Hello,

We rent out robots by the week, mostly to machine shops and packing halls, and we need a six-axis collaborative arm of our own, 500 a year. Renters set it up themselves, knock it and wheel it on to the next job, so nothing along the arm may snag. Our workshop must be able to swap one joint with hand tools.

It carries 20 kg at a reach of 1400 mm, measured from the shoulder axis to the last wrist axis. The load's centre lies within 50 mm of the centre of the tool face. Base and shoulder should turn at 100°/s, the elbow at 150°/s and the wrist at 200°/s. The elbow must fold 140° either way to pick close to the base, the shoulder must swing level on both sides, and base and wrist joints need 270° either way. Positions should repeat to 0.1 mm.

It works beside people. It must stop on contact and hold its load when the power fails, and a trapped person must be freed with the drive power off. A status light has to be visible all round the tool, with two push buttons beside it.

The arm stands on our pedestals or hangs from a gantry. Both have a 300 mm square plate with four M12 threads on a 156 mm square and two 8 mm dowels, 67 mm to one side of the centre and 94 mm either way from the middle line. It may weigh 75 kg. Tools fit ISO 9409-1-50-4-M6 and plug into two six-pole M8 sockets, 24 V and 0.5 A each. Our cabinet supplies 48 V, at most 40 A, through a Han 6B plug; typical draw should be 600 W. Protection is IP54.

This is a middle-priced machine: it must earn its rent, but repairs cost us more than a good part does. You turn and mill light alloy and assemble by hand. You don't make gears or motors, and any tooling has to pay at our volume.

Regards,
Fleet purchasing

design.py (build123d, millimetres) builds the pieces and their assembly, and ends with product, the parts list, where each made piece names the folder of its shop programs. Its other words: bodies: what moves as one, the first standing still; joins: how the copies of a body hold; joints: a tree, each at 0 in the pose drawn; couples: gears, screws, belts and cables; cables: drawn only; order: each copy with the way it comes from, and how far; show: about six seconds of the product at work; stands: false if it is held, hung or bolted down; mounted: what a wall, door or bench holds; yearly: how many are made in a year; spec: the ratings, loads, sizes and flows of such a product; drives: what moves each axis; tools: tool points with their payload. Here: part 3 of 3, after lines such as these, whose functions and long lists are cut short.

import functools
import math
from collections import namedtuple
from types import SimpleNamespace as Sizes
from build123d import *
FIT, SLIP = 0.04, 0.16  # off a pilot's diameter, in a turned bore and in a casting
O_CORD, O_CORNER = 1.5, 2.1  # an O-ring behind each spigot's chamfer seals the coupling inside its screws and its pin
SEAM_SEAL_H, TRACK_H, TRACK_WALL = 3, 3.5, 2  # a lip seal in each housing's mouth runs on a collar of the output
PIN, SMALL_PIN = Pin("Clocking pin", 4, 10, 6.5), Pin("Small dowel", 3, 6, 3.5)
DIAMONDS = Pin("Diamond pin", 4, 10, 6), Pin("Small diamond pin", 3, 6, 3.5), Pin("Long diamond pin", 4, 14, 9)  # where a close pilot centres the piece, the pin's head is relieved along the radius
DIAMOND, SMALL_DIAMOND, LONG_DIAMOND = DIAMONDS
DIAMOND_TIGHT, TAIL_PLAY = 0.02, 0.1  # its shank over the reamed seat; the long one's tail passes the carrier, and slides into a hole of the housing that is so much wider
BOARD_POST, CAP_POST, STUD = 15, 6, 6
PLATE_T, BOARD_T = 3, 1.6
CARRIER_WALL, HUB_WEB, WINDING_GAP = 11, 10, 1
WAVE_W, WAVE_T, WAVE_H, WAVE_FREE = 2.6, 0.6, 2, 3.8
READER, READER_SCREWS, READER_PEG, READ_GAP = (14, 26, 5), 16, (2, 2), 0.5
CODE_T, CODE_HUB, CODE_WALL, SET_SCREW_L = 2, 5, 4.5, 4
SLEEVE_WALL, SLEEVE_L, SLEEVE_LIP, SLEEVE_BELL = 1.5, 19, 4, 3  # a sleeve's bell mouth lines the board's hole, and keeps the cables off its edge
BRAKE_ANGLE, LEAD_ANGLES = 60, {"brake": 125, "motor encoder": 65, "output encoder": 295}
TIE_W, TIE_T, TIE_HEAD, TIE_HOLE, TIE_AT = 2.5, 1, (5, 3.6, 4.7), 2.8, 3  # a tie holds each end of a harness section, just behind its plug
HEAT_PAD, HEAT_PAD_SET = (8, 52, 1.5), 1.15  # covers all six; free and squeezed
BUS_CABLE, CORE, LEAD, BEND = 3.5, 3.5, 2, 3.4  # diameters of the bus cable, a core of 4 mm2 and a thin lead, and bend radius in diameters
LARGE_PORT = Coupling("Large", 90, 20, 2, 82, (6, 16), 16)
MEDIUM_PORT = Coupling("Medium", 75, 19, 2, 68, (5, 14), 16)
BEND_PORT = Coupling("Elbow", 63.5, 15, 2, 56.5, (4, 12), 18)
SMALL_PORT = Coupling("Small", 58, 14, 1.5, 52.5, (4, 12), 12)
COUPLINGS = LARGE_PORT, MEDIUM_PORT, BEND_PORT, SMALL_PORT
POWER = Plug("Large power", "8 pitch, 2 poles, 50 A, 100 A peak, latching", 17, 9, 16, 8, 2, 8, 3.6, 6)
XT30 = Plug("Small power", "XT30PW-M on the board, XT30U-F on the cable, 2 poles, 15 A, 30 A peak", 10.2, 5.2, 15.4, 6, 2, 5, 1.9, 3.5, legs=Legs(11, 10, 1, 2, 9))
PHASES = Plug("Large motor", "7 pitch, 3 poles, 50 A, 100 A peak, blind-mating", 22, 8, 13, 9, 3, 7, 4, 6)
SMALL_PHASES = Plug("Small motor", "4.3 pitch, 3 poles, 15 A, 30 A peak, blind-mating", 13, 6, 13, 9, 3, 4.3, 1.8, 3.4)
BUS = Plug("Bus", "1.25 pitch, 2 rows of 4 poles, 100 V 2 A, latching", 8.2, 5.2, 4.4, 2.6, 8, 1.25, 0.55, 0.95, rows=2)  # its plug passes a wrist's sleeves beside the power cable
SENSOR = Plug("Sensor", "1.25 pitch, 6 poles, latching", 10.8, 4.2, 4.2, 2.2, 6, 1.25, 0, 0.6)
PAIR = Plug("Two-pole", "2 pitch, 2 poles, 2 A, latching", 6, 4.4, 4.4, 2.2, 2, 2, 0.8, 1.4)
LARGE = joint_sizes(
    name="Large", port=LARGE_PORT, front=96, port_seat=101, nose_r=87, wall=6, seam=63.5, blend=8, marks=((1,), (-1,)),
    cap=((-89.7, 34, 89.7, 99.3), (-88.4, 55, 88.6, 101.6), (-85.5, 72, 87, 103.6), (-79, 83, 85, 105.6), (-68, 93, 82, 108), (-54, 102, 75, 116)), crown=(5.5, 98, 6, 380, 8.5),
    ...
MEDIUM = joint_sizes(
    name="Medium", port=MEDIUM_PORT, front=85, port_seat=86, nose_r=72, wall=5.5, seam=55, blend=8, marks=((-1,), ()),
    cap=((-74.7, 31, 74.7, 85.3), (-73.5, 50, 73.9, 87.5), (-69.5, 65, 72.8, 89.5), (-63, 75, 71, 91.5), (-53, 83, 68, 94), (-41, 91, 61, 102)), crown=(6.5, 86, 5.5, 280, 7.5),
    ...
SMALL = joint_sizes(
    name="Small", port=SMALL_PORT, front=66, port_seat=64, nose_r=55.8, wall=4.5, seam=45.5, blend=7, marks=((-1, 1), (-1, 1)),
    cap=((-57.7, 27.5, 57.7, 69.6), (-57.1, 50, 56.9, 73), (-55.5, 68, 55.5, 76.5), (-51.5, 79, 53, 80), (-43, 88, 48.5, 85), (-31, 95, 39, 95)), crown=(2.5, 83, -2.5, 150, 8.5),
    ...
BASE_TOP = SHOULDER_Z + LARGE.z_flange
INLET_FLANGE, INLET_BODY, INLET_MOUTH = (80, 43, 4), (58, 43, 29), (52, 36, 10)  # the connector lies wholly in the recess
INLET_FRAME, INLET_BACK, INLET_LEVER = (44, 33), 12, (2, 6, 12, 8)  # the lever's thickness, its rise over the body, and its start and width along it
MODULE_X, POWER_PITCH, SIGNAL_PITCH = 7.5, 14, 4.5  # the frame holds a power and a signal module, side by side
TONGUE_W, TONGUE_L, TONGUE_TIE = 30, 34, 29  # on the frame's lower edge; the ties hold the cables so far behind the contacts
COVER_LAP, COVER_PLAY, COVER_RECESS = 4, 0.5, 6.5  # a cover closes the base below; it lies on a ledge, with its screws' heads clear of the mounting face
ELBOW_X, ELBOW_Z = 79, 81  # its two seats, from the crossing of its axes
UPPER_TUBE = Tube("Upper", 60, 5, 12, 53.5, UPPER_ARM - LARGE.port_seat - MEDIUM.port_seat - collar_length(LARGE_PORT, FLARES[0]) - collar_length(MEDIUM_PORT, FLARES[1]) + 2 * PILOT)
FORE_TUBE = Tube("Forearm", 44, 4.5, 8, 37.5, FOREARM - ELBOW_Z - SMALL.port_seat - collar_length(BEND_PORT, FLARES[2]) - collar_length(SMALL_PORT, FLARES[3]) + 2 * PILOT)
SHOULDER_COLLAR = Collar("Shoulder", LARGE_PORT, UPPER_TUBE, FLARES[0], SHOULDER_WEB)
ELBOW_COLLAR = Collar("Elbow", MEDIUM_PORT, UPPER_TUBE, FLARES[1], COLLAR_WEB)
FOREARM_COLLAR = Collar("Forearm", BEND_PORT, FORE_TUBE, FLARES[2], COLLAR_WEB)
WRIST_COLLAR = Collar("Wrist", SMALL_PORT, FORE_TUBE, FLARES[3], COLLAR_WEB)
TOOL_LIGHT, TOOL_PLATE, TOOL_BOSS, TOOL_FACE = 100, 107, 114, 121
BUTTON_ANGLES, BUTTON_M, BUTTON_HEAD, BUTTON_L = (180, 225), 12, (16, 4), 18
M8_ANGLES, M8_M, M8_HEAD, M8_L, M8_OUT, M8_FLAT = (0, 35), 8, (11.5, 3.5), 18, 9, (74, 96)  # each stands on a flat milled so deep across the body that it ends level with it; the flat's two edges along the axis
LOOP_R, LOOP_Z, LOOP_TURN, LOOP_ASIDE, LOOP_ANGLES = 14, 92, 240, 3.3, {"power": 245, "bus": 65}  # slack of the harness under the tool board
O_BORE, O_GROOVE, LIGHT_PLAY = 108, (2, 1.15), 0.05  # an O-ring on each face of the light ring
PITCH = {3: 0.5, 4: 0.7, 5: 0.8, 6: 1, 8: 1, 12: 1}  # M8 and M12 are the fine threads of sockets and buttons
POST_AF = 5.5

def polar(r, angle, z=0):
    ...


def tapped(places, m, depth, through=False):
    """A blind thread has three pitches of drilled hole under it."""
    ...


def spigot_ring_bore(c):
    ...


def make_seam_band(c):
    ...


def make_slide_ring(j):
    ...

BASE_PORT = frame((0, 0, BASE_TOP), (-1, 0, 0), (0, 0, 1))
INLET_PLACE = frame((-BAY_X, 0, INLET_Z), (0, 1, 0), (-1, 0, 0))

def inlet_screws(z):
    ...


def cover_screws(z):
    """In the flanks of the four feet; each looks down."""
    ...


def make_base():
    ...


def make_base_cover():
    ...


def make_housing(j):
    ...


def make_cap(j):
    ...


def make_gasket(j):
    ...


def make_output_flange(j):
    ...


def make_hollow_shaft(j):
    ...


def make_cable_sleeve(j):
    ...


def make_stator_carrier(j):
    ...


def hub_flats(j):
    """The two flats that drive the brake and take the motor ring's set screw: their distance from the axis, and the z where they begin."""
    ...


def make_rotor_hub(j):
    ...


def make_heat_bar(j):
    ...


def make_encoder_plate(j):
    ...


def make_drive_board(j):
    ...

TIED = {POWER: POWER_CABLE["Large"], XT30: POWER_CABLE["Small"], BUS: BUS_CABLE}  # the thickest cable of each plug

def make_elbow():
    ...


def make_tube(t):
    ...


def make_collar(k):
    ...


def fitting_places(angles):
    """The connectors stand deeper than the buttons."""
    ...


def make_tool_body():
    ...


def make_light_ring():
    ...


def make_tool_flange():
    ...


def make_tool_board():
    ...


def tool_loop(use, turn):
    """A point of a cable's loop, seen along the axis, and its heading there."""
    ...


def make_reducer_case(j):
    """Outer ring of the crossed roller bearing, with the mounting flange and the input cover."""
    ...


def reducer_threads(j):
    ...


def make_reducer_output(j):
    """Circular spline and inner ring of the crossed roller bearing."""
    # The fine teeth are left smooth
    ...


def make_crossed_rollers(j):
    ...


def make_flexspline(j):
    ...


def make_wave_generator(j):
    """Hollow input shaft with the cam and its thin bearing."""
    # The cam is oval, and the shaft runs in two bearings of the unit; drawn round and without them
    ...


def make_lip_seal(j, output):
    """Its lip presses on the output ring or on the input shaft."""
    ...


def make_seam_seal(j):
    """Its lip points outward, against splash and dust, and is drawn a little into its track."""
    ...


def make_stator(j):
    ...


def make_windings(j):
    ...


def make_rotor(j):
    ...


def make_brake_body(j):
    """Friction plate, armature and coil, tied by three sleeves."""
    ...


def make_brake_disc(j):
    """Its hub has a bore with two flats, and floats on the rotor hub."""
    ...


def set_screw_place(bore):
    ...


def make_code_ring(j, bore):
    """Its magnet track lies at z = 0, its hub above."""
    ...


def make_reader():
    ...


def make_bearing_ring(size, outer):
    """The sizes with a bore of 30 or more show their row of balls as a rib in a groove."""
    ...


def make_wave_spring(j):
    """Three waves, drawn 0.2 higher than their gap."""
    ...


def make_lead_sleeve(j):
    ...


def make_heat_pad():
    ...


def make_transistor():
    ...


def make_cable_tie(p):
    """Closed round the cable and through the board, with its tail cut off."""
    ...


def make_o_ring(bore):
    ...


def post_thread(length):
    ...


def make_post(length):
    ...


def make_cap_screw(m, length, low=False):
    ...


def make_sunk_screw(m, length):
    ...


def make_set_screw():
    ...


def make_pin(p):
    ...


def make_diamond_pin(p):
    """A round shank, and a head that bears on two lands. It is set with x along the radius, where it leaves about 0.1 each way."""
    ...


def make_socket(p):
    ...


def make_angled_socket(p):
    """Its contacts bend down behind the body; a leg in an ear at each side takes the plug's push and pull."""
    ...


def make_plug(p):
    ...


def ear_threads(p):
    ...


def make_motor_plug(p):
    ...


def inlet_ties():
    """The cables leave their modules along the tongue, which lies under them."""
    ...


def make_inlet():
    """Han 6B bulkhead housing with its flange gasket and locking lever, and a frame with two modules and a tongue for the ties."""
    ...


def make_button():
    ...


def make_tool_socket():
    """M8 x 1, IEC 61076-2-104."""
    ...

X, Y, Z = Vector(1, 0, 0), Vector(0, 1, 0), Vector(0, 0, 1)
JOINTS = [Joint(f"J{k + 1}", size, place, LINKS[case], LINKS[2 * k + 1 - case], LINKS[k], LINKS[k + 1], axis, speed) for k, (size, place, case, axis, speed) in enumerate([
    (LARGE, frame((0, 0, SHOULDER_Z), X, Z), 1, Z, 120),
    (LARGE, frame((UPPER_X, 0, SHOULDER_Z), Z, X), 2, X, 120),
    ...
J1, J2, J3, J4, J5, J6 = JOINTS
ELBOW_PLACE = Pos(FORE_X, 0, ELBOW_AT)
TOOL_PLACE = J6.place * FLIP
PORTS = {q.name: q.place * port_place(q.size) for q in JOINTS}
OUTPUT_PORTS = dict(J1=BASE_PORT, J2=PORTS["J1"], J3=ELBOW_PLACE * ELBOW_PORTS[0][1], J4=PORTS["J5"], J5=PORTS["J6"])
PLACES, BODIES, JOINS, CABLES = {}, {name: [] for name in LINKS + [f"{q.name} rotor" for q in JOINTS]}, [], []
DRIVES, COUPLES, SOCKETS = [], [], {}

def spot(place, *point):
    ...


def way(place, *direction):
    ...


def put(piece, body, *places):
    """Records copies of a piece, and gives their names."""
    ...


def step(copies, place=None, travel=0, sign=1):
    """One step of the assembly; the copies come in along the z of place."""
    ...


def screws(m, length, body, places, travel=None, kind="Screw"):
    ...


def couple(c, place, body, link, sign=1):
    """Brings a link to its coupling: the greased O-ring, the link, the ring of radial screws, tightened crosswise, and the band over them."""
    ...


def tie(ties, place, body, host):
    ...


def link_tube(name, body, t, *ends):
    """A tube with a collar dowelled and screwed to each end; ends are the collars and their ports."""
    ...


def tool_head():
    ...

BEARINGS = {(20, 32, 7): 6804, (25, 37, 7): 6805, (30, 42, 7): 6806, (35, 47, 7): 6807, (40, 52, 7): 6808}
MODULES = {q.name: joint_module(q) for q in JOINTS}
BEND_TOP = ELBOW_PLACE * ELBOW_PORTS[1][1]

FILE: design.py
ORDER = [
    step(put("Base", "base", Location())), step(put("Base connector", "base", INLET_PLACE), INLET_PLACE, 100),
    screws(4, 16, "base", [INLET_PLACE * p for p in inlet_screws(INLET_FLANGE[2])], 65, "Sealing screw"), tie(inlet_ties(), INLET_PLACE, "base", "Base connector-1"),
    # The cover is bedded on flange sealant, before the base is bolted down
    step(put("Base cover", "base", Pos(0, 0, COVER_RECESS - PLATE_T)), Location(), 20, -1), screws(3, 8, "base", cover_screws(COVER_RECESS - PLATE_T)),
    MODULES["J1"][0], *couple(LARGE_PORT, BASE_PORT, "base", ["@J1"]),
    MODULES["J2"][0], *couple(LARGE_PORT, PORTS["J1"], "shoulder", ["@J2"]),
    link_tube("upper tube", "upper arm", UPPER_TUBE, (SHOULDER_COLLAR, PORTS["J2"]), (ELBOW_COLLAR, PORTS["J3"])), *couple(LARGE_PORT, PORTS["J2"], "upper arm", ["@upper tube"]),
    MODULES["J3"][0], *couple(MEDIUM_PORT, PORTS["J3"], "upper arm", ["@J3"], -1),
    *couple(MEDIUM_PORT, OUTPUT_PORTS["J3"], "forearm", put("Elbow bend", "forearm", ELBOW_PLACE), -1),
    link_tube("forearm tube", "forearm", FORE_TUBE, (FOREARM_COLLAR, BEND_TOP), (WRIST_COLLAR, PORTS["J4"])), *couple(BEND_PORT, BEND_TOP, "forearm", ["@forearm tube"]),
    MODULES["J4"][0], *couple(SMALL_PORT, PORTS["J4"], "forearm", ["@J4"], -1),
    MODULES["J5"][0], *couple(SMALL_PORT, PORTS["J5"], "wrist 1", ["@J5"], -1),
    MODULES["J6"][0], *couple(SMALL_PORT, PORTS["J6"], "wrist 2", ["@J6"], -1),
    *tool_head(), *[s for q in JOINTS for s in MODULES[q.name][1]]]


# ================================================================ harness
def stop(body, place, point, direction):
    return [body, spot(place, *point), way(place, *direction)]


def back(stops):
    return [[body, point, [-v for v in direction]] for body, point, direction in reversed(stops)]


def plug_end(q, use):
    """Where a lead leaves its plug, in the joint's frame."""
    return (q.place.inverse() * SOCKETS[q.name, use]).position


def through_shaft(q, use, d):
    """From the plug on the board down the hollow shaft, where the cable takes the twist, and out at the flange."""
    j, end, radius = q.size, plug_end(q, f"{use}, shaft"), BEND * d
    side = math.copysign(1, end.Y)
    x = y = -side * (j.shaft_bore / 2 - SLEEVE_WALL) * 0.42
    run = [stop(q.case, q.place, (end.X, y + side * radius, end.Z), (0, -side, 0))] if abs(end.Y - y) > radius + 1 else []
    return [stop(q.case, q.place, end, (0, -side, 0)), *run, stop(q.case, q.place, (x, y, end.Z - radius), (0, 0, -1))]


def through_port(q, use, d):
    """From the plug on the board down beside the motor, and out along the port's axis."""
    j, end, radius = q.size, plug_end(q, f"{use}, port"), BEND * d
    y = math.copysign(j.shaft_bore * 0.18, end.Y)
    run = [stop(q.case, q.place, (j.cable_x - radius, end.Y, end.Z), (1, 0, 0))] if end.X < j.cable_x - radius - 1 else []
    return [stop(q.case, q.place, end, (1, 0, 0)), *run, stop(q.case, q.place, (j.cable_x, end.Y, end.Z - radius), (0, 0, -1)), stop(q.case, q.place, (j.cable_x, y, radius), (0, 0, -1)), stop(q.case, q.place, (j.cable_x + radius, y, 0), (1, 0, 0))]


def into_tool(use):
    """Out of J6's shaft, and round a rising loop to its tie and plug under the tool board."""
    start, plug = LOOP_ANGLES[use], (TOOL_PLACE.inverse() * SOCKETS["tool", use]).position
    rise = Z * (plug.Z - LOOP_Z) / 2
    loop = [(tool_loop(use, LOOP_TURN * k / 4), Z * LOOP_Z + rise * (1 - math.cos(k * math.pi / 4))) for k in range(5)]
    return [stop("tool", TOOL_PLACE, polar(LOOP_ASIDE, start - 90, LOOP_Z - LOOP_R), Z), *[stop("tool", TOOL_PLACE, at + up, polar(1, heading)) for (at, heading), up in loop],
            stop("tool", SOCKETS["tool", use], (0, 0, 0), (0, 0, -1))]


def from_contacts(use, d, stops):
    """The first section, from the base connector's modules. Each power core is crimped into a contact of its own, and the two lie side by side from their tie on."""
    contact = lambda x, y: stop("base", INLET_PLACE, (x, y, -INLET_BACK), (0, 0, -1))
    if use == "bus":
        return [(d, [contact(-MODULE_X, 0), *stops])]
    beside = lambda side: [[body, list(Vector(point) + (Y if body == "base" else X) * side * CORE / 2), direction] for body, point, direction in stops]
    return [(CORE, [contact(MODULE_X, side * POWER_PITCH / 2), *beside(side)]) for side in (1, -1)]


def harness(use, sizes, finish):
    """Seven sections, each with a plug at both ends but the first; they are threaded as the links go together, power before bus, and each with its smaller plug ahead."""
    # A section is loose fine-stranded cores in a braided sleeve, tied at both ends. A full turn of a joint shortens it by 2 mm, which its bends give
    d1, d2, d3, d4, d5, d6, d7 = sizes
    y = 1 if use == "power" else -1
    held = inlet_ties()[use == "bus"][1].position
    inlet = [*[stop("base", INLET_PLACE, (held.X, held.Y, -INLET_BACK - along), (0, 0, -1)) for along in (TONGUE_TIE - TIE_W, TONGUE_L)], stop("base", Location(), (0, 4.5 * y, BASE_TOP), (0, 0, 1))]
    bend = [stop("forearm", ELBOW_PLACE, (ELBOW_X, 3.5 * y, 0), (-1, 0, 0)), stop("forearm", ELBOW_PLACE, (0, 3.5 * y, ELBOW_Z), (0, 0, 1))]
    runs = [*from_contacts(use, d1, inlet + back(through_shaft(J1, use, d1))), (d2, through_port(J1, use, d2) + back(through_shaft(J2, use, d2))), (d3, through_port(J2, use, d3) + back(through_port(J3, use, d3))),
            (d4, through_shaft(J3, use, d4) + bend + back(through_port(J4, use, d4))), (d5, through_shaft(J4, use, d5) + back(through_port(J5, use, d5))),
            (d6, through_shaft(J5, use, d6) + back(through_port(J6, use, d6))), (d7, through_shaft(J6, use, d7) + into_tool(use))]
    return [{"d": d, "finish": finish, "through": stops} for d, stops in runs]


def round_the_rim(q, use, r, z):
    """A lead that leaves its unit outward, rises past plate and board, and turns in to its plug."""
    angle, rim, end, radius = LEAD_ANGLES[use], q.size.lead_rim, plug_end(q, use), BEND * LEAD
    out = polar(1, angle)
    return [stop(q.case, q.place, point, direction) for point, direction in ((polar(r, angle, z), out), (polar(rim - radius, angle, z), out), (polar(rim, angle, z + radius), Z), (polar(rim, angle, end.Z - radius), Z), (end, -out))]


def joint_leads(q):
    # The thin leads have a finger's length of slack, so that their plugs can be pulled; drawn without it
    j, reader = q.size, q.size.code_r + 2 + READER[0] / 2
    leads = [(j.motor.lead, "orange rubber", [stop(q.case, q.place, (-j.motor.lead_r, 0, j.z_bearing - WINDING_GAP), Z), stop(q.case, q.place, plug_end(q, "motor"), Z)]),
             (LEAD, "red rubber", round_the_rim(q, "brake", j.brake.od / 2, j.z_brake + j.brake.length - 4)),
             (LEAD, "grey rubber", round_the_rim(q, "motor encoder", reader, j.z_plate - READER[2] / 2)),
             (LEAD, "grey rubber", round_the_rim(q, "output encoder", reader, j.z_plate + PLATE_T + READER[2] / 2))]
    return [{"d": d, "finish": finish, "through": stops} for d, finish, stops in leads]


def tool_leads():
    ends = zip(fitting_places(BUTTON_ANGLES + M8_ANGLES), (BUTTON_L, BUTTON_L, M8_L, M8_L), ("button 1", "button 2", "socket 1", "socket 2"))
    # The six wires of a connector are drawn as one
    wires = lambda use: ((0.6 * LEAD, -1), (0.6 * LEAD, 1)) if use.startswith("button") else ((LEAD, 0),)
    return [{"d": d, "finish": "grey rubber", "through": [stop("tool", TOOL_PLACE * p, (-1, -side, -length), (0, 0, -1)), stop("tool", SOCKETS["tool", use], (side, 0, 0), (0, 0, -1))]} for p, length, use in ends for d, side in wires(use)]


def copies(piece, shape):
    return [place * shape for place in PLACES[piece]]


if __name__ == "__main__":
    assembly = Compound(children=[
        *copies("Base", make_base()),  # Base
        *copies("Base connector", make_inlet()),  # Base connector
        *copies("Base cover", make_base_cover()),  # Base cover
        *copies("Bridge transistor", make_transistor()),  # Bridge transistor
        *copies("Elbow bend", make_elbow()),  # Elbow bend
        *copies("Elbow collar", make_collar(ELBOW_COLLAR)),  # Elbow collar
        *copies("Elbow heat bar", make_heat_bar(MEDIUM)),  # Elbow heat bar
        *copies("Elbow seam band", make_seam_band(BEND_PORT)),  # Elbow seam band
        *copies("Elbow spigot O-ring", make_o_ring(spigot_ring_bore(BEND_PORT))),  # Elbow spigot O-ring
        *copies("Encoder reader", make_reader()),  # Encoder reader
        *copies("Forearm collar", make_collar(FOREARM_COLLAR)),  # Forearm collar
        *copies("Forearm tube", make_tube(FORE_TUBE)),  # Forearm tube
        *copies("Heat bar", make_heat_bar(LARGE)),  # Heat bar
        *copies("Heat pad", make_heat_pad()),  # Heat pad
        *copies("Light ring", make_light_ring()),  # Light ring
        *copies("Shoulder collar", make_collar(SHOULDER_COLLAR)),  # Shoulder collar
        *copies("Tool board", make_tool_board()),  # Tool board
        *copies("Tool body", make_tool_body()),  # Tool body
        *copies("Tool button", make_button()),  # Tool button
        *copies("Tool connector", make_tool_socket()),  # Tool connector
        *copies("Tool flange", make_tool_flange()),  # Tool flange
        *copies("Upper tube", make_tube(UPPER_TUBE)),  # Upper tube
        *copies("Wrist collar", make_collar(WRIST_COLLAR)),  # Wrist collar
        *copies("Large brake body", make_brake_body(LARGE)),  # Large brake body
        *copies("Large brake disc", make_brake_disc(LARGE)),  # Large brake disc
        *copies("Large cable sleeve", make_cable_sleeve(LARGE)),  # Large cable sleeve
        *copies("Large cap", make_cap(LARGE)),  # Large cap
        *copies("Large drive board", make_drive_board(LARGE)),  # Large drive board
        *copies("Large encoder plate", make_encoder_plate(LARGE)),  # Large encoder plate
        *copies("Large crossed rollers", make_crossed_rollers(LARGE)),  # Large crossed rollers
        *copies("Large flexspline", make_flexspline(LARGE)),  # Large flexspline
        *copies("Large input seal", make_lip_seal(LARGE, output=False)),  # Large input seal
        *copies("Large output seal", make_lip_seal(LARGE, output=True)),  # Large output seal
        *copies("Large gasket", make_gasket(LARGE)),  # Large gasket
        *copies("Large hollow shaft", make_hollow_shaft(LARGE)),  # Large hollow shaft
        *copies("Large housing", make_housing(LARGE)),  # Large housing
        *copies("Large lead sleeve", make_lead_sleeve(LARGE)),  # Large lead sleeve
        *copies("Large motor code ring", make_code_ring(LARGE, LARGE.code_bores[0])),  # Large motor code ring
        *copies("Large output code ring", make_code_ring(LARGE, LARGE.code_bores[1])),  # Large output code ring
        *copies("Large output flange", make_output_flange(LARGE)),  # Large output flange
        *copies("Large reducer case", make_reducer_case(LARGE)),  # Large reducer case
        *copies("Large reducer output", make_reducer_output(LARGE)),  # Large reducer output
        *copies("Large rotor", make_rotor(LARGE)),  # Large rotor
        *copies("Large rotor hub", make_rotor_hub(LARGE)),  # Large rotor hub
        *copies("Large seam band", make_seam_band(LARGE_PORT)),  # Large seam band
        *copies("Large seam seal", make_seam_seal(LARGE)),  # Large seam seal
        *copies("Large spigot O-ring", make_o_ring(spigot_ring_bore(LARGE_PORT))),  # Large spigot O-ring
        *copies("Large slide ring", make_slide_ring(LARGE)),  # Large slide ring
        *copies("Large stator", make_stator(LARGE)),  # Large stator
        *copies("Large stator carrier", make_stator_carrier(LARGE)),  # Large stator carrier
        *copies("Large wave generator", make_wave_generator(LARGE)),  # Large wave generator
        *copies("Large wave spring", make_wave_spring(LARGE)),  # Large wave spring
        *copies("Large windings", make_windings(LARGE)),  # Large windings
        *copies("Medium brake body", make_brake_body(MEDIUM)),  # Medium brake body
        *copies("Medium brake disc", make_brake_disc(MEDIUM)),  # Medium brake disc
        *copies("Medium cable sleeve", make_cable_sleeve(MEDIUM)),  # Medium cable sleeve
        *copies("Medium cap", make_cap(MEDIUM)),  # Medium cap
        *copies("Medium drive board", make_drive_board(MEDIUM)),  # Medium drive board
        *copies("Medium encoder plate", make_encoder_plate(MEDIUM)),  # Medium encoder plate
        *copies("Medium crossed rollers", make_crossed_rollers(MEDIUM)),  # Medium crossed rollers
        *copies("Medium flexspline", make_flexspline(MEDIUM)),  # Medium flexspline
        *copies("Medium input seal", make_lip_seal(MEDIUM, output=False)),  # Medium input seal
        *copies("Medium output seal", make_lip_seal(MEDIUM, output=True)),  # Medium output seal
        *copies("Medium gasket", make_gasket(MEDIUM)),  # Medium gasket
        *copies("Medium hollow shaft", make_hollow_shaft(MEDIUM)),  # Medium hollow shaft
        *copies("Medium housing", make_housing(MEDIUM)),  # Medium housing
        *copies("Medium lead sleeve", make_lead_sleeve(MEDIUM)),  # Medium lead sleeve
        *copies("Medium motor code ring", make_code_ring(MEDIUM, MEDIUM.code_bores[0])),  # Medium motor code ring
        *copies("Medium output code ring", make_code_ring(MEDIUM, MEDIUM.code_bores[1])),  # Medium output code ring
        *copies("Medium output flange", make_output_flange(MEDIUM)),  # Medium output flange
        *copies("Medium reducer case", make_reducer_case(MEDIUM)),  # Medium reducer case
        *copies("Medium reducer output", make_reducer_output(MEDIUM)),  # Medium reducer output
        *copies("Medium rotor", make_rotor(MEDIUM)),  # Medium rotor
        *copies("Medium rotor hub", make_rotor_hub(MEDIUM)),  # Medium rotor hub
        *copies("Medium seam band", make_seam_band(MEDIUM_PORT)),  # Medium seam band
        *copies("Medium seam seal", make_seam_seal(MEDIUM)),  # Medium seam seal
        *copies("Medium spigot O-ring", make_o_ring(spigot_ring_bore(MEDIUM_PORT))),  # Medium spigot O-ring
        *copies("Medium slide ring", make_slide_ring(MEDIUM)),  # Medium slide ring
        *copies("Medium stator", make_stator(MEDIUM)),  # Medium stator
        *copies("Medium stator carrier", make_stator_carrier(MEDIUM)),  # Medium stator carrier
        *copies("Medium wave generator", make_wave_generator(MEDIUM)),  # Medium wave generator
        *copies("Medium wave spring", make_wave_spring(MEDIUM)),  # Medium wave spring
        *copies("Medium windings", make_windings(MEDIUM)),  # Medium windings
        *copies("Small brake body", make_brake_body(SMALL)),  # Small brake body
        *copies("Small brake disc", make_brake_disc(SMALL)),  # Small brake disc
        *copies("Small cable sleeve", make_cable_sleeve(SMALL)),  # Small cable sleeve
        *copies("Small cap", make_cap(SMALL)),  # Small cap
        *copies("Small drive board", make_drive_board(SMALL)),  # Small drive board
        *copies("Small encoder plate", make_encoder_plate(SMALL)),  # Small encoder plate
        *copies("Small crossed rollers", make_crossed_rollers(SMALL)),  # Small crossed rollers
        *copies("Small flexspline", make_flexspline(SMALL)),  # Small flexspline
        *copies("Small input seal", make_lip_seal(SMALL, output=False)),  # Small input seal
        *copies("Small output seal", make_lip_seal(SMALL, output=True)),  # Small output seal
        *copies("Small gasket", make_gasket(SMALL)),  # Small gasket
        *copies("Small hollow shaft", make_hollow_shaft(SMALL)),  # Small hollow shaft
        *copies("Small housing", make_housing(SMALL)),  # Small housing
        *copies("Small lead sleeve", make_lead_sleeve(SMALL)),  # Small lead sleeve
        *copies("Small motor code ring", make_code_ring(SMALL, SMALL.code_bores[0])),  # Small motor code ring
        *copies("Small output code ring", make_code_ring(SMALL, SMALL.code_bores[1])),  # Small output code ring
        *copies("Small output flange", make_output_flange(SMALL)),  # Small output flange
        *copies("Small reducer case", make_reducer_case(SMALL)),  # Small reducer case
        *copies("Small reducer output", make_reducer_output(SMALL)),  # Small reducer output
        *copies("Small rotor", make_rotor(SMALL)),  # Small rotor
        *copies("Small rotor hub", make_rotor_hub(SMALL)),  # Small rotor hub
        *copies("Small seam band", make_seam_band(SMALL_PORT)),  # Small seam band
        *copies("Small seam seal", make_seam_seal(SMALL)),  # Small seam seal
        *copies("Small spigot O-ring", make_o_ring(spigot_ring_bore(SMALL_PORT))),  # Small spigot O-ring
        *copies("Small slide ring", make_slide_ring(SMALL)),  # Small slide ring
        *copies("Small stator", make_stator(SMALL)),  # Small stator
        *copies("Small stator carrier", make_stator_carrier(SMALL)),  # Small stator carrier
        *copies("Small wave generator", make_wave_generator(SMALL)),  # Small wave generator
        *copies("Small wave spring", make_wave_spring(SMALL)),  # Small wave spring
        *copies("Small windings", make_windings(SMALL)),  # Small windings
        *copies("Bus plug", make_plug(BUS)),  # Bus plug
        *copies("Bus socket", make_socket(BUS)),  # Bus socket
        *copies("Large motor plug", make_motor_plug(PHASES)),  # Large motor plug
        *copies("Large motor socket", make_socket(PHASES)),  # Large motor socket
        *copies("Large power plug", make_plug(POWER)),  # Large power plug
        *copies("Large power socket", make_socket(POWER)),  # Large power socket

        *copies("Sensor plug", make_plug(SENSOR)),  # Sensor plug
        *copies("Sensor socket", make_socket(SENSOR)),  # Sensor socket
        *copies("Small motor plug", make_motor_plug(SMALL_PHASES)),  # Small motor plug
        *copies("Small motor socket", make_socket(SMALL_PHASES)),  # Small motor socket
        *copies("Small power plug", make_plug(XT30)),  # Small power plug
        *copies("Small power socket", make_angled_socket(XT30)),  # Small power socket
        *copies("Two-pole plug", make_plug(PAIR)),  # Two-pole plug
        *copies("Two-pole socket", make_socket(PAIR)),  # Two-pole socket
        *copies("Bus tie", make_cable_tie(BUS)),  # Bus tie
        *copies("Large power tie", make_cable_tie(POWER)),  # Large power tie
        *copies("Small power tie", make_cable_tie(XT30)),  # Small power tie
        *copies("Bearing 6804 inner ring", make_bearing_ring((20, 32, 7), outer=False)),  # Bearing 6804 inner ring
        *copies("Bearing 6804 outer ring", make_bearing_ring((20, 32, 7), outer=True)),  # Bearing 6804 outer ring
        *copies("Bearing 6805 inner ring", make_bearing_ring((25, 37, 7), outer=False)),  # Bearing 6805 inner ring
        *copies("Bearing 6805 outer ring", make_bearing_ring((25, 37, 7), outer=True)),  # Bearing 6805 outer ring
        *copies("Bearing 6806 inner ring", make_bearing_ring((30, 42, 7), outer=False)),  # Bearing 6806 inner ring
        *copies("Bearing 6806 outer ring", make_bearing_ring((30, 42, 7), outer=True)),  # Bearing 6806 outer ring
        *copies("Bearing 6807 inner ring", make_bearing_ring((35, 47, 7), outer=False)),  # Bearing 6807 inner ring
        *copies("Bearing 6807 outer ring", make_bearing_ring((35, 47, 7), outer=True)),  # Bearing 6807 outer ring
        *copies("Bearing 6808 inner ring", make_bearing_ring((40, 52, 7), outer=False)),  # Bearing 6808 inner ring
        *copies("Bearing 6808 outer ring", make_bearing_ring((40, 52, 7), outer=True)),  # Bearing 6808 outer ring
        *copies("Clocking pin", make_pin(PIN)),  # Clocking pin
        *copies("Diamond pin", make_diamond_pin(DIAMOND)),  # Diamond pin
        *copies("Long diamond pin", make_diamond_pin(LONG_DIAMOND)),  # Long diamond pin
        *copies("Small diamond pin", make_diamond_pin(SMALL_DIAMOND)),  # Small diamond pin
        *copies("Small dowel", make_pin(SMALL_PIN)),  # Small dowel
        *copies("O-ring", make_o_ring(O_BORE)),  # O-ring
        *copies("Screw M3x16", make_cap_screw(3, 16)),  # Screw M3x16
        *copies("Screw M3x20", make_cap_screw(3, 20)),  # Screw M3x20
        *copies("Screw M3x6", make_cap_screw(3, 6)),  # Screw M3x6
        *copies("Screw M3x8", make_cap_screw(3, 8)),  # Screw M3x8
        *copies("Screw M4x12", make_cap_screw(4, 12)),  # Screw M4x12
        *copies("Screw M4x16", make_cap_screw(4, 16)),  # Screw M4x16
        *copies("Screw M4x20", make_cap_screw(4, 20)),  # Screw M4x20
        *copies("Screw M4x25", make_cap_screw(4, 25)),  # Screw M4x25
        *copies("Screw M5x16", make_cap_screw(5, 16)),  # Screw M5x16
        *copies("Screw M5x25", make_cap_screw(5, 25)),  # Screw M5x25
        *copies("Screw M5x45", make_cap_screw(5, 45)),  # Screw M5x45
        *copies("Screw M6x20", make_cap_screw(6, 20)),  # Screw M6x20
        *copies("Screw M6x30", make_cap_screw(6, 30)),  # Screw M6x30
        *copies("Sealing screw M3x6", make_cap_screw(3, 6, low=True)),  # Sealing screw M3x6
        *copies("Sealing screw M4x16", make_cap_screw(4, 16, low=True)),  # Sealing screw M4x16
        *copies("Set screw", make_set_screw()),  # Set screw
        *copies("Standoff M3x6", make_post(6)),  # Standoff M3x6
        *copies("Standoff M3x15", make_post(15)),  # Standoff M3x15
        *copies("Standoff M3x20", make_post(20)),  # Standoff M3x20
        *copies("Sunk screw M4x12", make_sunk_screw(4, 12)),  # Sunk screw M4x12
        *copies("Sunk screw M5x14", make_sunk_screw(5, 14)),  # Sunk screw M5x14
        *copies("Sunk screw M6x16", make_sunk_screw(6, 16)),  # Sunk screw M6x16
    ])

# ================================================================ product
PAINT, CAP_COLOUR = "#aebac6 paint", "#aebac6 plastic"


def made(name, material, finish, **more):
    return {name: {"folder": name.lower().replace(" ", "_"), "material": material, "finish": finish, **more}}


def bought(name, what, material, finish, grams, **more):
    return {name: {"bought": what, "material": material, "finish": finish, "grams": grams, **more}}


def threads(h):
    return [{"male": False, "d": h.tap, "pitch": PITCH[h.tap], "from": spot(p, 0, 0, 0), "to": spot(p, 0, 0, -h.tap_depth)} for p in h.places]


def stud(m, length, undercut=0):
    return {"male": True, "d": m, "pitch": PITCH[m], "from": [0, 0, -undercut], "to": [0, 0, -length]}


def joint_pieces(j):
    n, g, m, b, spring = j.name, j.gear, j.motor, j.brake, j.rotor_bearing[1] - 0.4
    gear = f"strain wave reducer, sealed hollow unit {g.size} with crossed roller bearing, {g.ratio} to 1, {g.average} N m on average, {g.nominal} at 2000 rpm, {g.peak} peak, bore {g.bore}"
    motor = f"frameless torque motor {m.od} x {m.stack}, bore {m.bore}, 48 V, {m.amps} A rms, {m.milliohms} mOhm a phase, {m.rated} N m, {m.peak} N m peak, back EMF {m.emf} V at {m.rpm} rpm"
    brake = f"spring-applied brake {b.torque} N m, 24 V {b.watts} W, bore {j.rotor_bearing[0]} with two flats {2 * hub_flats(j)[0]:g} apart, {b.od} x {b.length}"
    code = lambda bore: dict(threads=threads(tapped([set_screw_place(bore)], 3, CODE_WALL, True)))
    return {
        **made(f"{n} housing", "aluminium A356", PAINT), **made(f"{n} cap", "PC-ABS", CAP_COLOUR), **made(f"{n} slide ring", "PTFE", "#c4ccd3 plastic"),
        **made(f"{n} gasket", "foam", "#6d747b rubber"),  # closed-cell EPDM with an adhesive back
        **made(f"{n} output flange", "aluminium 7075-T6", "anodised aluminium"), **made(f"{n} cable sleeve", "acetal (POM)", "white plastic"),
        **made(f"{n} hollow shaft", "aluminium 7075-T6", "anodised aluminium"),  # it grows with the carrier, so that the read gap holds when warm
        **made(f"{n} stator carrier", "aluminium 6061-T6", "aluminium"), **made(f"{n} rotor hub", "alloy steel 42CrMo4", "blackened steel"), **made(f"{n} encoder plate", "aluminium 5052-H32", "aluminium"), **made(f"{n} drive board", "FR4", "green"),
        **bought(f"{n} reducer case", gear, "alloy steel", "grey steel", g.grams[0]), **bought(f"{n} reducer output", gear, "bearing steel", "bright steel", g.grams[1], threads=threads(reducer_threads(j)[0])),
        **bought(f"{n} wave generator", gear, "alloy steel", "bright steel", g.grams[2], threads=threads(reducer_threads(j)[1])),
        **bought(f"{n} flexspline", gear, "alloy steel", "bright steel", g.grams[3]), **bought(f"{n} crossed rollers", gear, "bearing steel", "bright steel", g.grams[4]),
        **bought(f"{n} output seal", gear, "rubber NBR", "black rubber", g.size / 8), **bought(f"{n} input seal", gear, "rubber NBR", "black rubber", g.size / 12),
        **bought(f"{n} stator", motor, "laminated silicon steel", "steel", m.grams[0]), **bought(f"{n} windings", motor, "copper, potted", "copper", m.grams[1]), **bought(f"{n} rotor", motor, "steel ring with neodymium magnets", "nickel", m.grams[2]),
        **bought(f"{n} brake body", brake, "mild steel S235", "zinc steel", b.grams[0]), **bought(f"{n} brake disc", brake, "steel hub, disc with linings", "black", b.grams[1]),
        **bought(f"{n} motor code ring", f"magnetic encoder ring {2 * j.code_r:g}, bore {j.code_bores[0]}, 17 bit", "stainless steel with a magnet track", "black", round(1.5 * j.code_r), **code(j.code_bores[0])),
        **bought(f"{n} output code ring", f"magnetic encoder ring {2 * j.code_r:g}, bore {j.code_bores[1]}, absolute 19 bit", "stainless steel with a magnet track", "black", round(1.6 * j.code_r), **code(j.code_bores[1])),
        **bought(f"{n} seam seal", f"thin section rotary shaft seal {j.seal[0]} x {j.seal[1]} x {SEAM_SEAL_H}, NBR with a steel insert", "rubber NBR", "black rubber", round(j.seal[1] / 15)),
        **bought(f"{n} lead sleeve", f"silicone sleeving, bore {m.lead:g}, cut {CARRIER_WALL + 1} long", "silicone", "white rubber", 0.2),
        **bought(f"{n} wave spring", f"wave spring washer {spring:g} x {spring - 2 * WAVE_W:g} x {WAVE_T}, free height {WAVE_FREE}, {j.preload} N at {WAVE_H}", "spring steel", "blackened steel", 1.7, flexible=True)}


PIECES = {
    **made("Base", "aluminium A356", PAINT), **made("Base cover", "aluminium 5052-H32", "aluminium"), **made("Elbow bend", "aluminium A356", PAINT), **joint_pieces(LARGE), **joint_pieces(MEDIUM), **joint_pieces(SMALL),
    **made("Tool body", "aluminium 6061-T6", "#323234 anodised aluminium"), **made("Tool flange", "aluminium 6061-T6", "#323234 anodised aluminium"), **made("Light ring", "PC", "#10e4f0 plastic"), **made("Tool board", "FR4", "green"),
    **bought("Base connector", "sealed bulkhead connector Han 6B with lever and gasket; modular frame with tie tongue and earth contact, a module of 2 crimp contacts of 40 A for 4 mm2, and one of 12 of 10 A for 0.14 to 2.5 mm2", "aluminium", "grey paint", 190),
    **bought("Tool button", "sealed push button M12 x 1, momentary, 24 V 2 A", "stainless steel", "#eef1f4 plastic", 12, threads=[stud(BUTTON_M, BUTTON_L)]),
    **bought("Tool connector", "circular connector M8, 6 pins, front mount, 30 V 1.5 A", "brass", "black", 7, threads=[stud(M8_M, M8_L)]),
    **bought("Encoder reader", "magnetic encoder read head with non-volatile turn counter, 3.3 V, SPI", "aluminium and epoxy", "#24408e plastic", 4),
    **made("Heat bar", "aluminium 6061-T6", "aluminium"), **made("Elbow heat bar", "aluminium 6061-T6", "aluminium"),
    **bought("Heat pad", f"self-adhesive thermal gap pad {HEAT_PAD[1]} x {HEAT_PAD[0]} x {HEAT_PAD[2]}, very soft, insulating, 6 W/mK", "silicone", "#d9a7b0 rubber", 2),
    **bought("Bridge transistor", "MOSFET FDMT80080DC, 80 V, 1.35 mOhm, PQFN 8 x 8 with a metal top, 1.6 K/W to it", "copper and epoxy", "black plastic", 0.25),
    "O-ring": {"bought": f"ORING {O_BORE}x{O_CORD}"},
    "Set screw": {"bought": f"ISO4026 M3x{SET_SCREW_L}"}, **{p.name: {"bought": f"ISO2338 {p.d}x{p.length}"} for p in (PIN, SMALL_PIN)}}
for pin in DIAMONDS:
    PIECES |= bought(pin.name, f"diamond locating pin {pin.d} x {pin.length}, hardened and ground, press-fit shank {pin.d + DIAMOND_TIGHT:g} x {pin.depth}, head {pin.d - FIT:g}", "bearing steel", "bright steel", round(0.0053 * pin.d ** 2 * pin.length, 1))
for tube in (UPPER_TUBE, FORE_TUBE):
    PIECES |= made(f"{tube.name} tube", "aluminium 6063-T6", "#b0b0b0 anodised aluminium")
for collar in (SHOULDER_COLLAR, ELBOW_COLLAR, FOREARM_COLLAR, WRIST_COLLAR):
    PIECES |= made(f"{collar.name} collar", "aluminium 6061-T6", PAINT)
for coupling in COUPLINGS:
    PIECES |= made(f"{coupling.name} seam band", "silicone", "#aebac6 rubber") | {f"{coupling.name} spigot O-ring": {"bought": f"ORING {spigot_ring_bore(coupling):g}x{O_CORD}"}}
for kind in (POWER, XT30, PHASES, SMALL_PHASES, BUS, SENSOR, PAIR):
    colour, grams = ("yellow plastic", kind.w / 4) if kind.hole > 1 else ("white plastic", 0.3)
    what, more = ("panel plug with two M3 inserts,", dict(threads=threads(ear_threads(kind)))) if kind in (PHASES, SMALL_PHASES) else ("cable plug", {})
    PIECES |= bought(f"{kind.name} socket", f"board socket {kind.bought}", "PA6", colour, grams) | bought(f"{kind.name} plug", f"{what} {kind.bought}", "PA6", colour, grams, **more)
for kind, d in TIED.items():
    PIECES |= bought(f"{kind.name} tie", f"cable tie {TIE_W} x 100, nylon, 80 N, closed on {d} mm", "PA6", "white plastic", 0.2, flexible=True)
for (bore, outside, width), number in BEARINGS.items():
    what = f"BEARING {number}" if number <= 6805 else f"thin section ball bearing {number}, {bore} x {outside} x {width}, sealed, C3"
    for ring, share in (("inner", 0.3), ("outer", 0.55)):
        PIECES |= bought(f"Bearing {number} {ring} ring", what, "bearing steel", "bright steel", round(share * bore, 1))
for name in PLACES:
    size = name.split()[-1]
    if name.startswith(("Screw", "Sunk screw")):
        PIECES[name] = {"bought": f"{'ISO4762' if name.startswith('Screw') else 'ISO10642'} {size}"}
    if name.startswith("Sealing screw"):
        m, length = map(int, size[1:].split("x"))
        PIECES |= bought(name, f"sealing screw {size}, low socket head with captive O-ring and locking patch", "stainless steel", "steel", round(0.009 * m * m * length, 1), threads=[stud(m, length)])
    if name.startswith("Standoff"):
        length = int(size[3:])
        PIECES |= bought(name, f"male-female hexagon standoff M3 x {length} + {STUD}, {POST_AF} across flats, brass", "brass", "brass", round(0.2227 * length, 2), threads=[stud(3, STUD, 1.5 * PITCH[3]), *threads(tapped([Pos(0, 0, length)], 3, post_thread(length)))])

product = {
    "name": "Six-axis collaborative robot arm, 20 kg, 1400 mm",
    "yearly": 500,
    "pieces": PIECES,
    "bodies": BODIES,
    # Every screw and standoff goes in with threadlocker or a locking patch. The steel screws are class 12.9.
    "joins": JOINS,
    "joints": [{"name": q.name, "type": "hinge", "on": q.on, "moves": q.moves, "at": spot(q.place, 0, 0, q.size.z_gear), "axis": list(q.axis), "range": [-360, 360]} for q in JOINTS]
    + [{"name": f"{q.name} rotor", "type": "hinge", "on": q.case, "moves": f"{q.name} rotor", "at": spot(q.place, 0, 0, q.size.z_bearing), "axis": list(q.axis)} for q in JOINTS],
    "couples": COUPLES,
    # rated and peak are the lesser of what the motor gives through the reducer and what the reducer bears; a brake holds three times what comes back through the reducer at full stretch
    "drives": DRIVES,
    "tools": [{"on": "Tool flange-1", "at": spot(TOOL_PLACE, 0, 0, TOOL_FACE), "payload_kg": 20}],
    # Rails, all from the cabinet through the base connector. Earth reaches the base through the connector's housing, its four screws and its bare pad.
    # 48 V, 13 A typical, on the black power cable from board to board. The cabinet holds the mains fuse, the braking resistor and a limit of 40 A, within which the controller plans each move;
    # the connector's two power contacts (40 A), cable (4 mm2) and plugs (50 A) bear that as far as J3. A slow 15 A fuse on J3's board guards the wrist's 1.5 mm2 and XT30 plugs, which bear the seconds in which all three wrist motors
    # run at full torque and speed. A 2 A fuse guards the tool board, and a resettable one of 1.1 A the 24 V of each M8 connector.
    # The green cable has the field bus, two safe-torque-off lines (48 V through the stop button's two contacts, 2 mA a joint), a 24 V standby rail (0.5 A) that keeps controllers and encoders alive, and the 24 V brake rail (1.5 A).
    # Each drive board makes 12 V, 0.5 A for its gate drivers and 3.3 V, 0.1 A for controller, bus and encoders; the tool board makes 24 V, 1.5 A and 3.3 V.
    # Motors: the board's three-phase bridge, orange lead (42, 30 and 9 A rms; 59, 50 and 19 A peak). Encoders: two SPI inputs, grey leads. Buttons and M8 connectors: the tool board, grey leads.
    # Brakes: the board's brake switch, red lead; they are opened one after the other, and then held at half their voltage.
    # The stop button is on the cabinet and the pendant: it opens both safe-torque-off lines and cuts the 48 V and the brake rail, so the bridges go dead and the brakes close.
    # Within 3 s of that, when the arm stands, three transistors on each board short the motor's phases. They need only the standby rail, and no controller.
    # To free a person, a hold-to-run key on the pendant then feeds the brake rail from the cabinet's standby battery. The chosen joint's brake opens for 1 degree a press, and closes at once
    # if the joint turns against the chosen way or faster than 15 degrees a second. The shorted motor bears the weight meanwhile: stretched level with 20 kg and with nobody holding it,
    # J2 sinks at 4.5 degrees a second (110 mm/s at the tool), J3 at 6 and a wrist joint at 10.
    "cables": harness("power", (7, 7, 7, 4.5, 4.5, 4.5, 4.5), "black rubber") + harness("bus", [BUS_CABLE] * 7, "green rubber") + [lead for q in JOINTS for lead in joint_leads(q)] + tool_leads(),
    "order": ORDER,
    "show": [{"move": {"J1": -70, "J2": 35, "J3": 70, "J4": -15, "J5": -90}, "seconds": 1.5}, {"move": {"J2": 55, "J3": 75, "J4": -40, "J6": 180}, "seconds": 0.8},
             {"move": {"J2": 25, "J3": 60, "J4": 5}, "seconds": 0.7}, {"move": {"J1": 70, "J6": -180}, "seconds": 1.6},
             {"move": {"J2": 55, "J3": 75, "J4": -40}, "seconds": 0.7}, {"move": {"J1": 0, "J2": 0, "J3": 0, "J4": 0, "J5": 0, "J6": 0}, "seconds": 1.5}],
    "stands": False,
    "mounted": ["Base-1"],
    "spec": {"grams": 66000, "size": [None, None, 1695], "volts": 48, "watts": 600, "ip": 54, "mates": [["Tool flange-1", "PCD 50"]]},
}
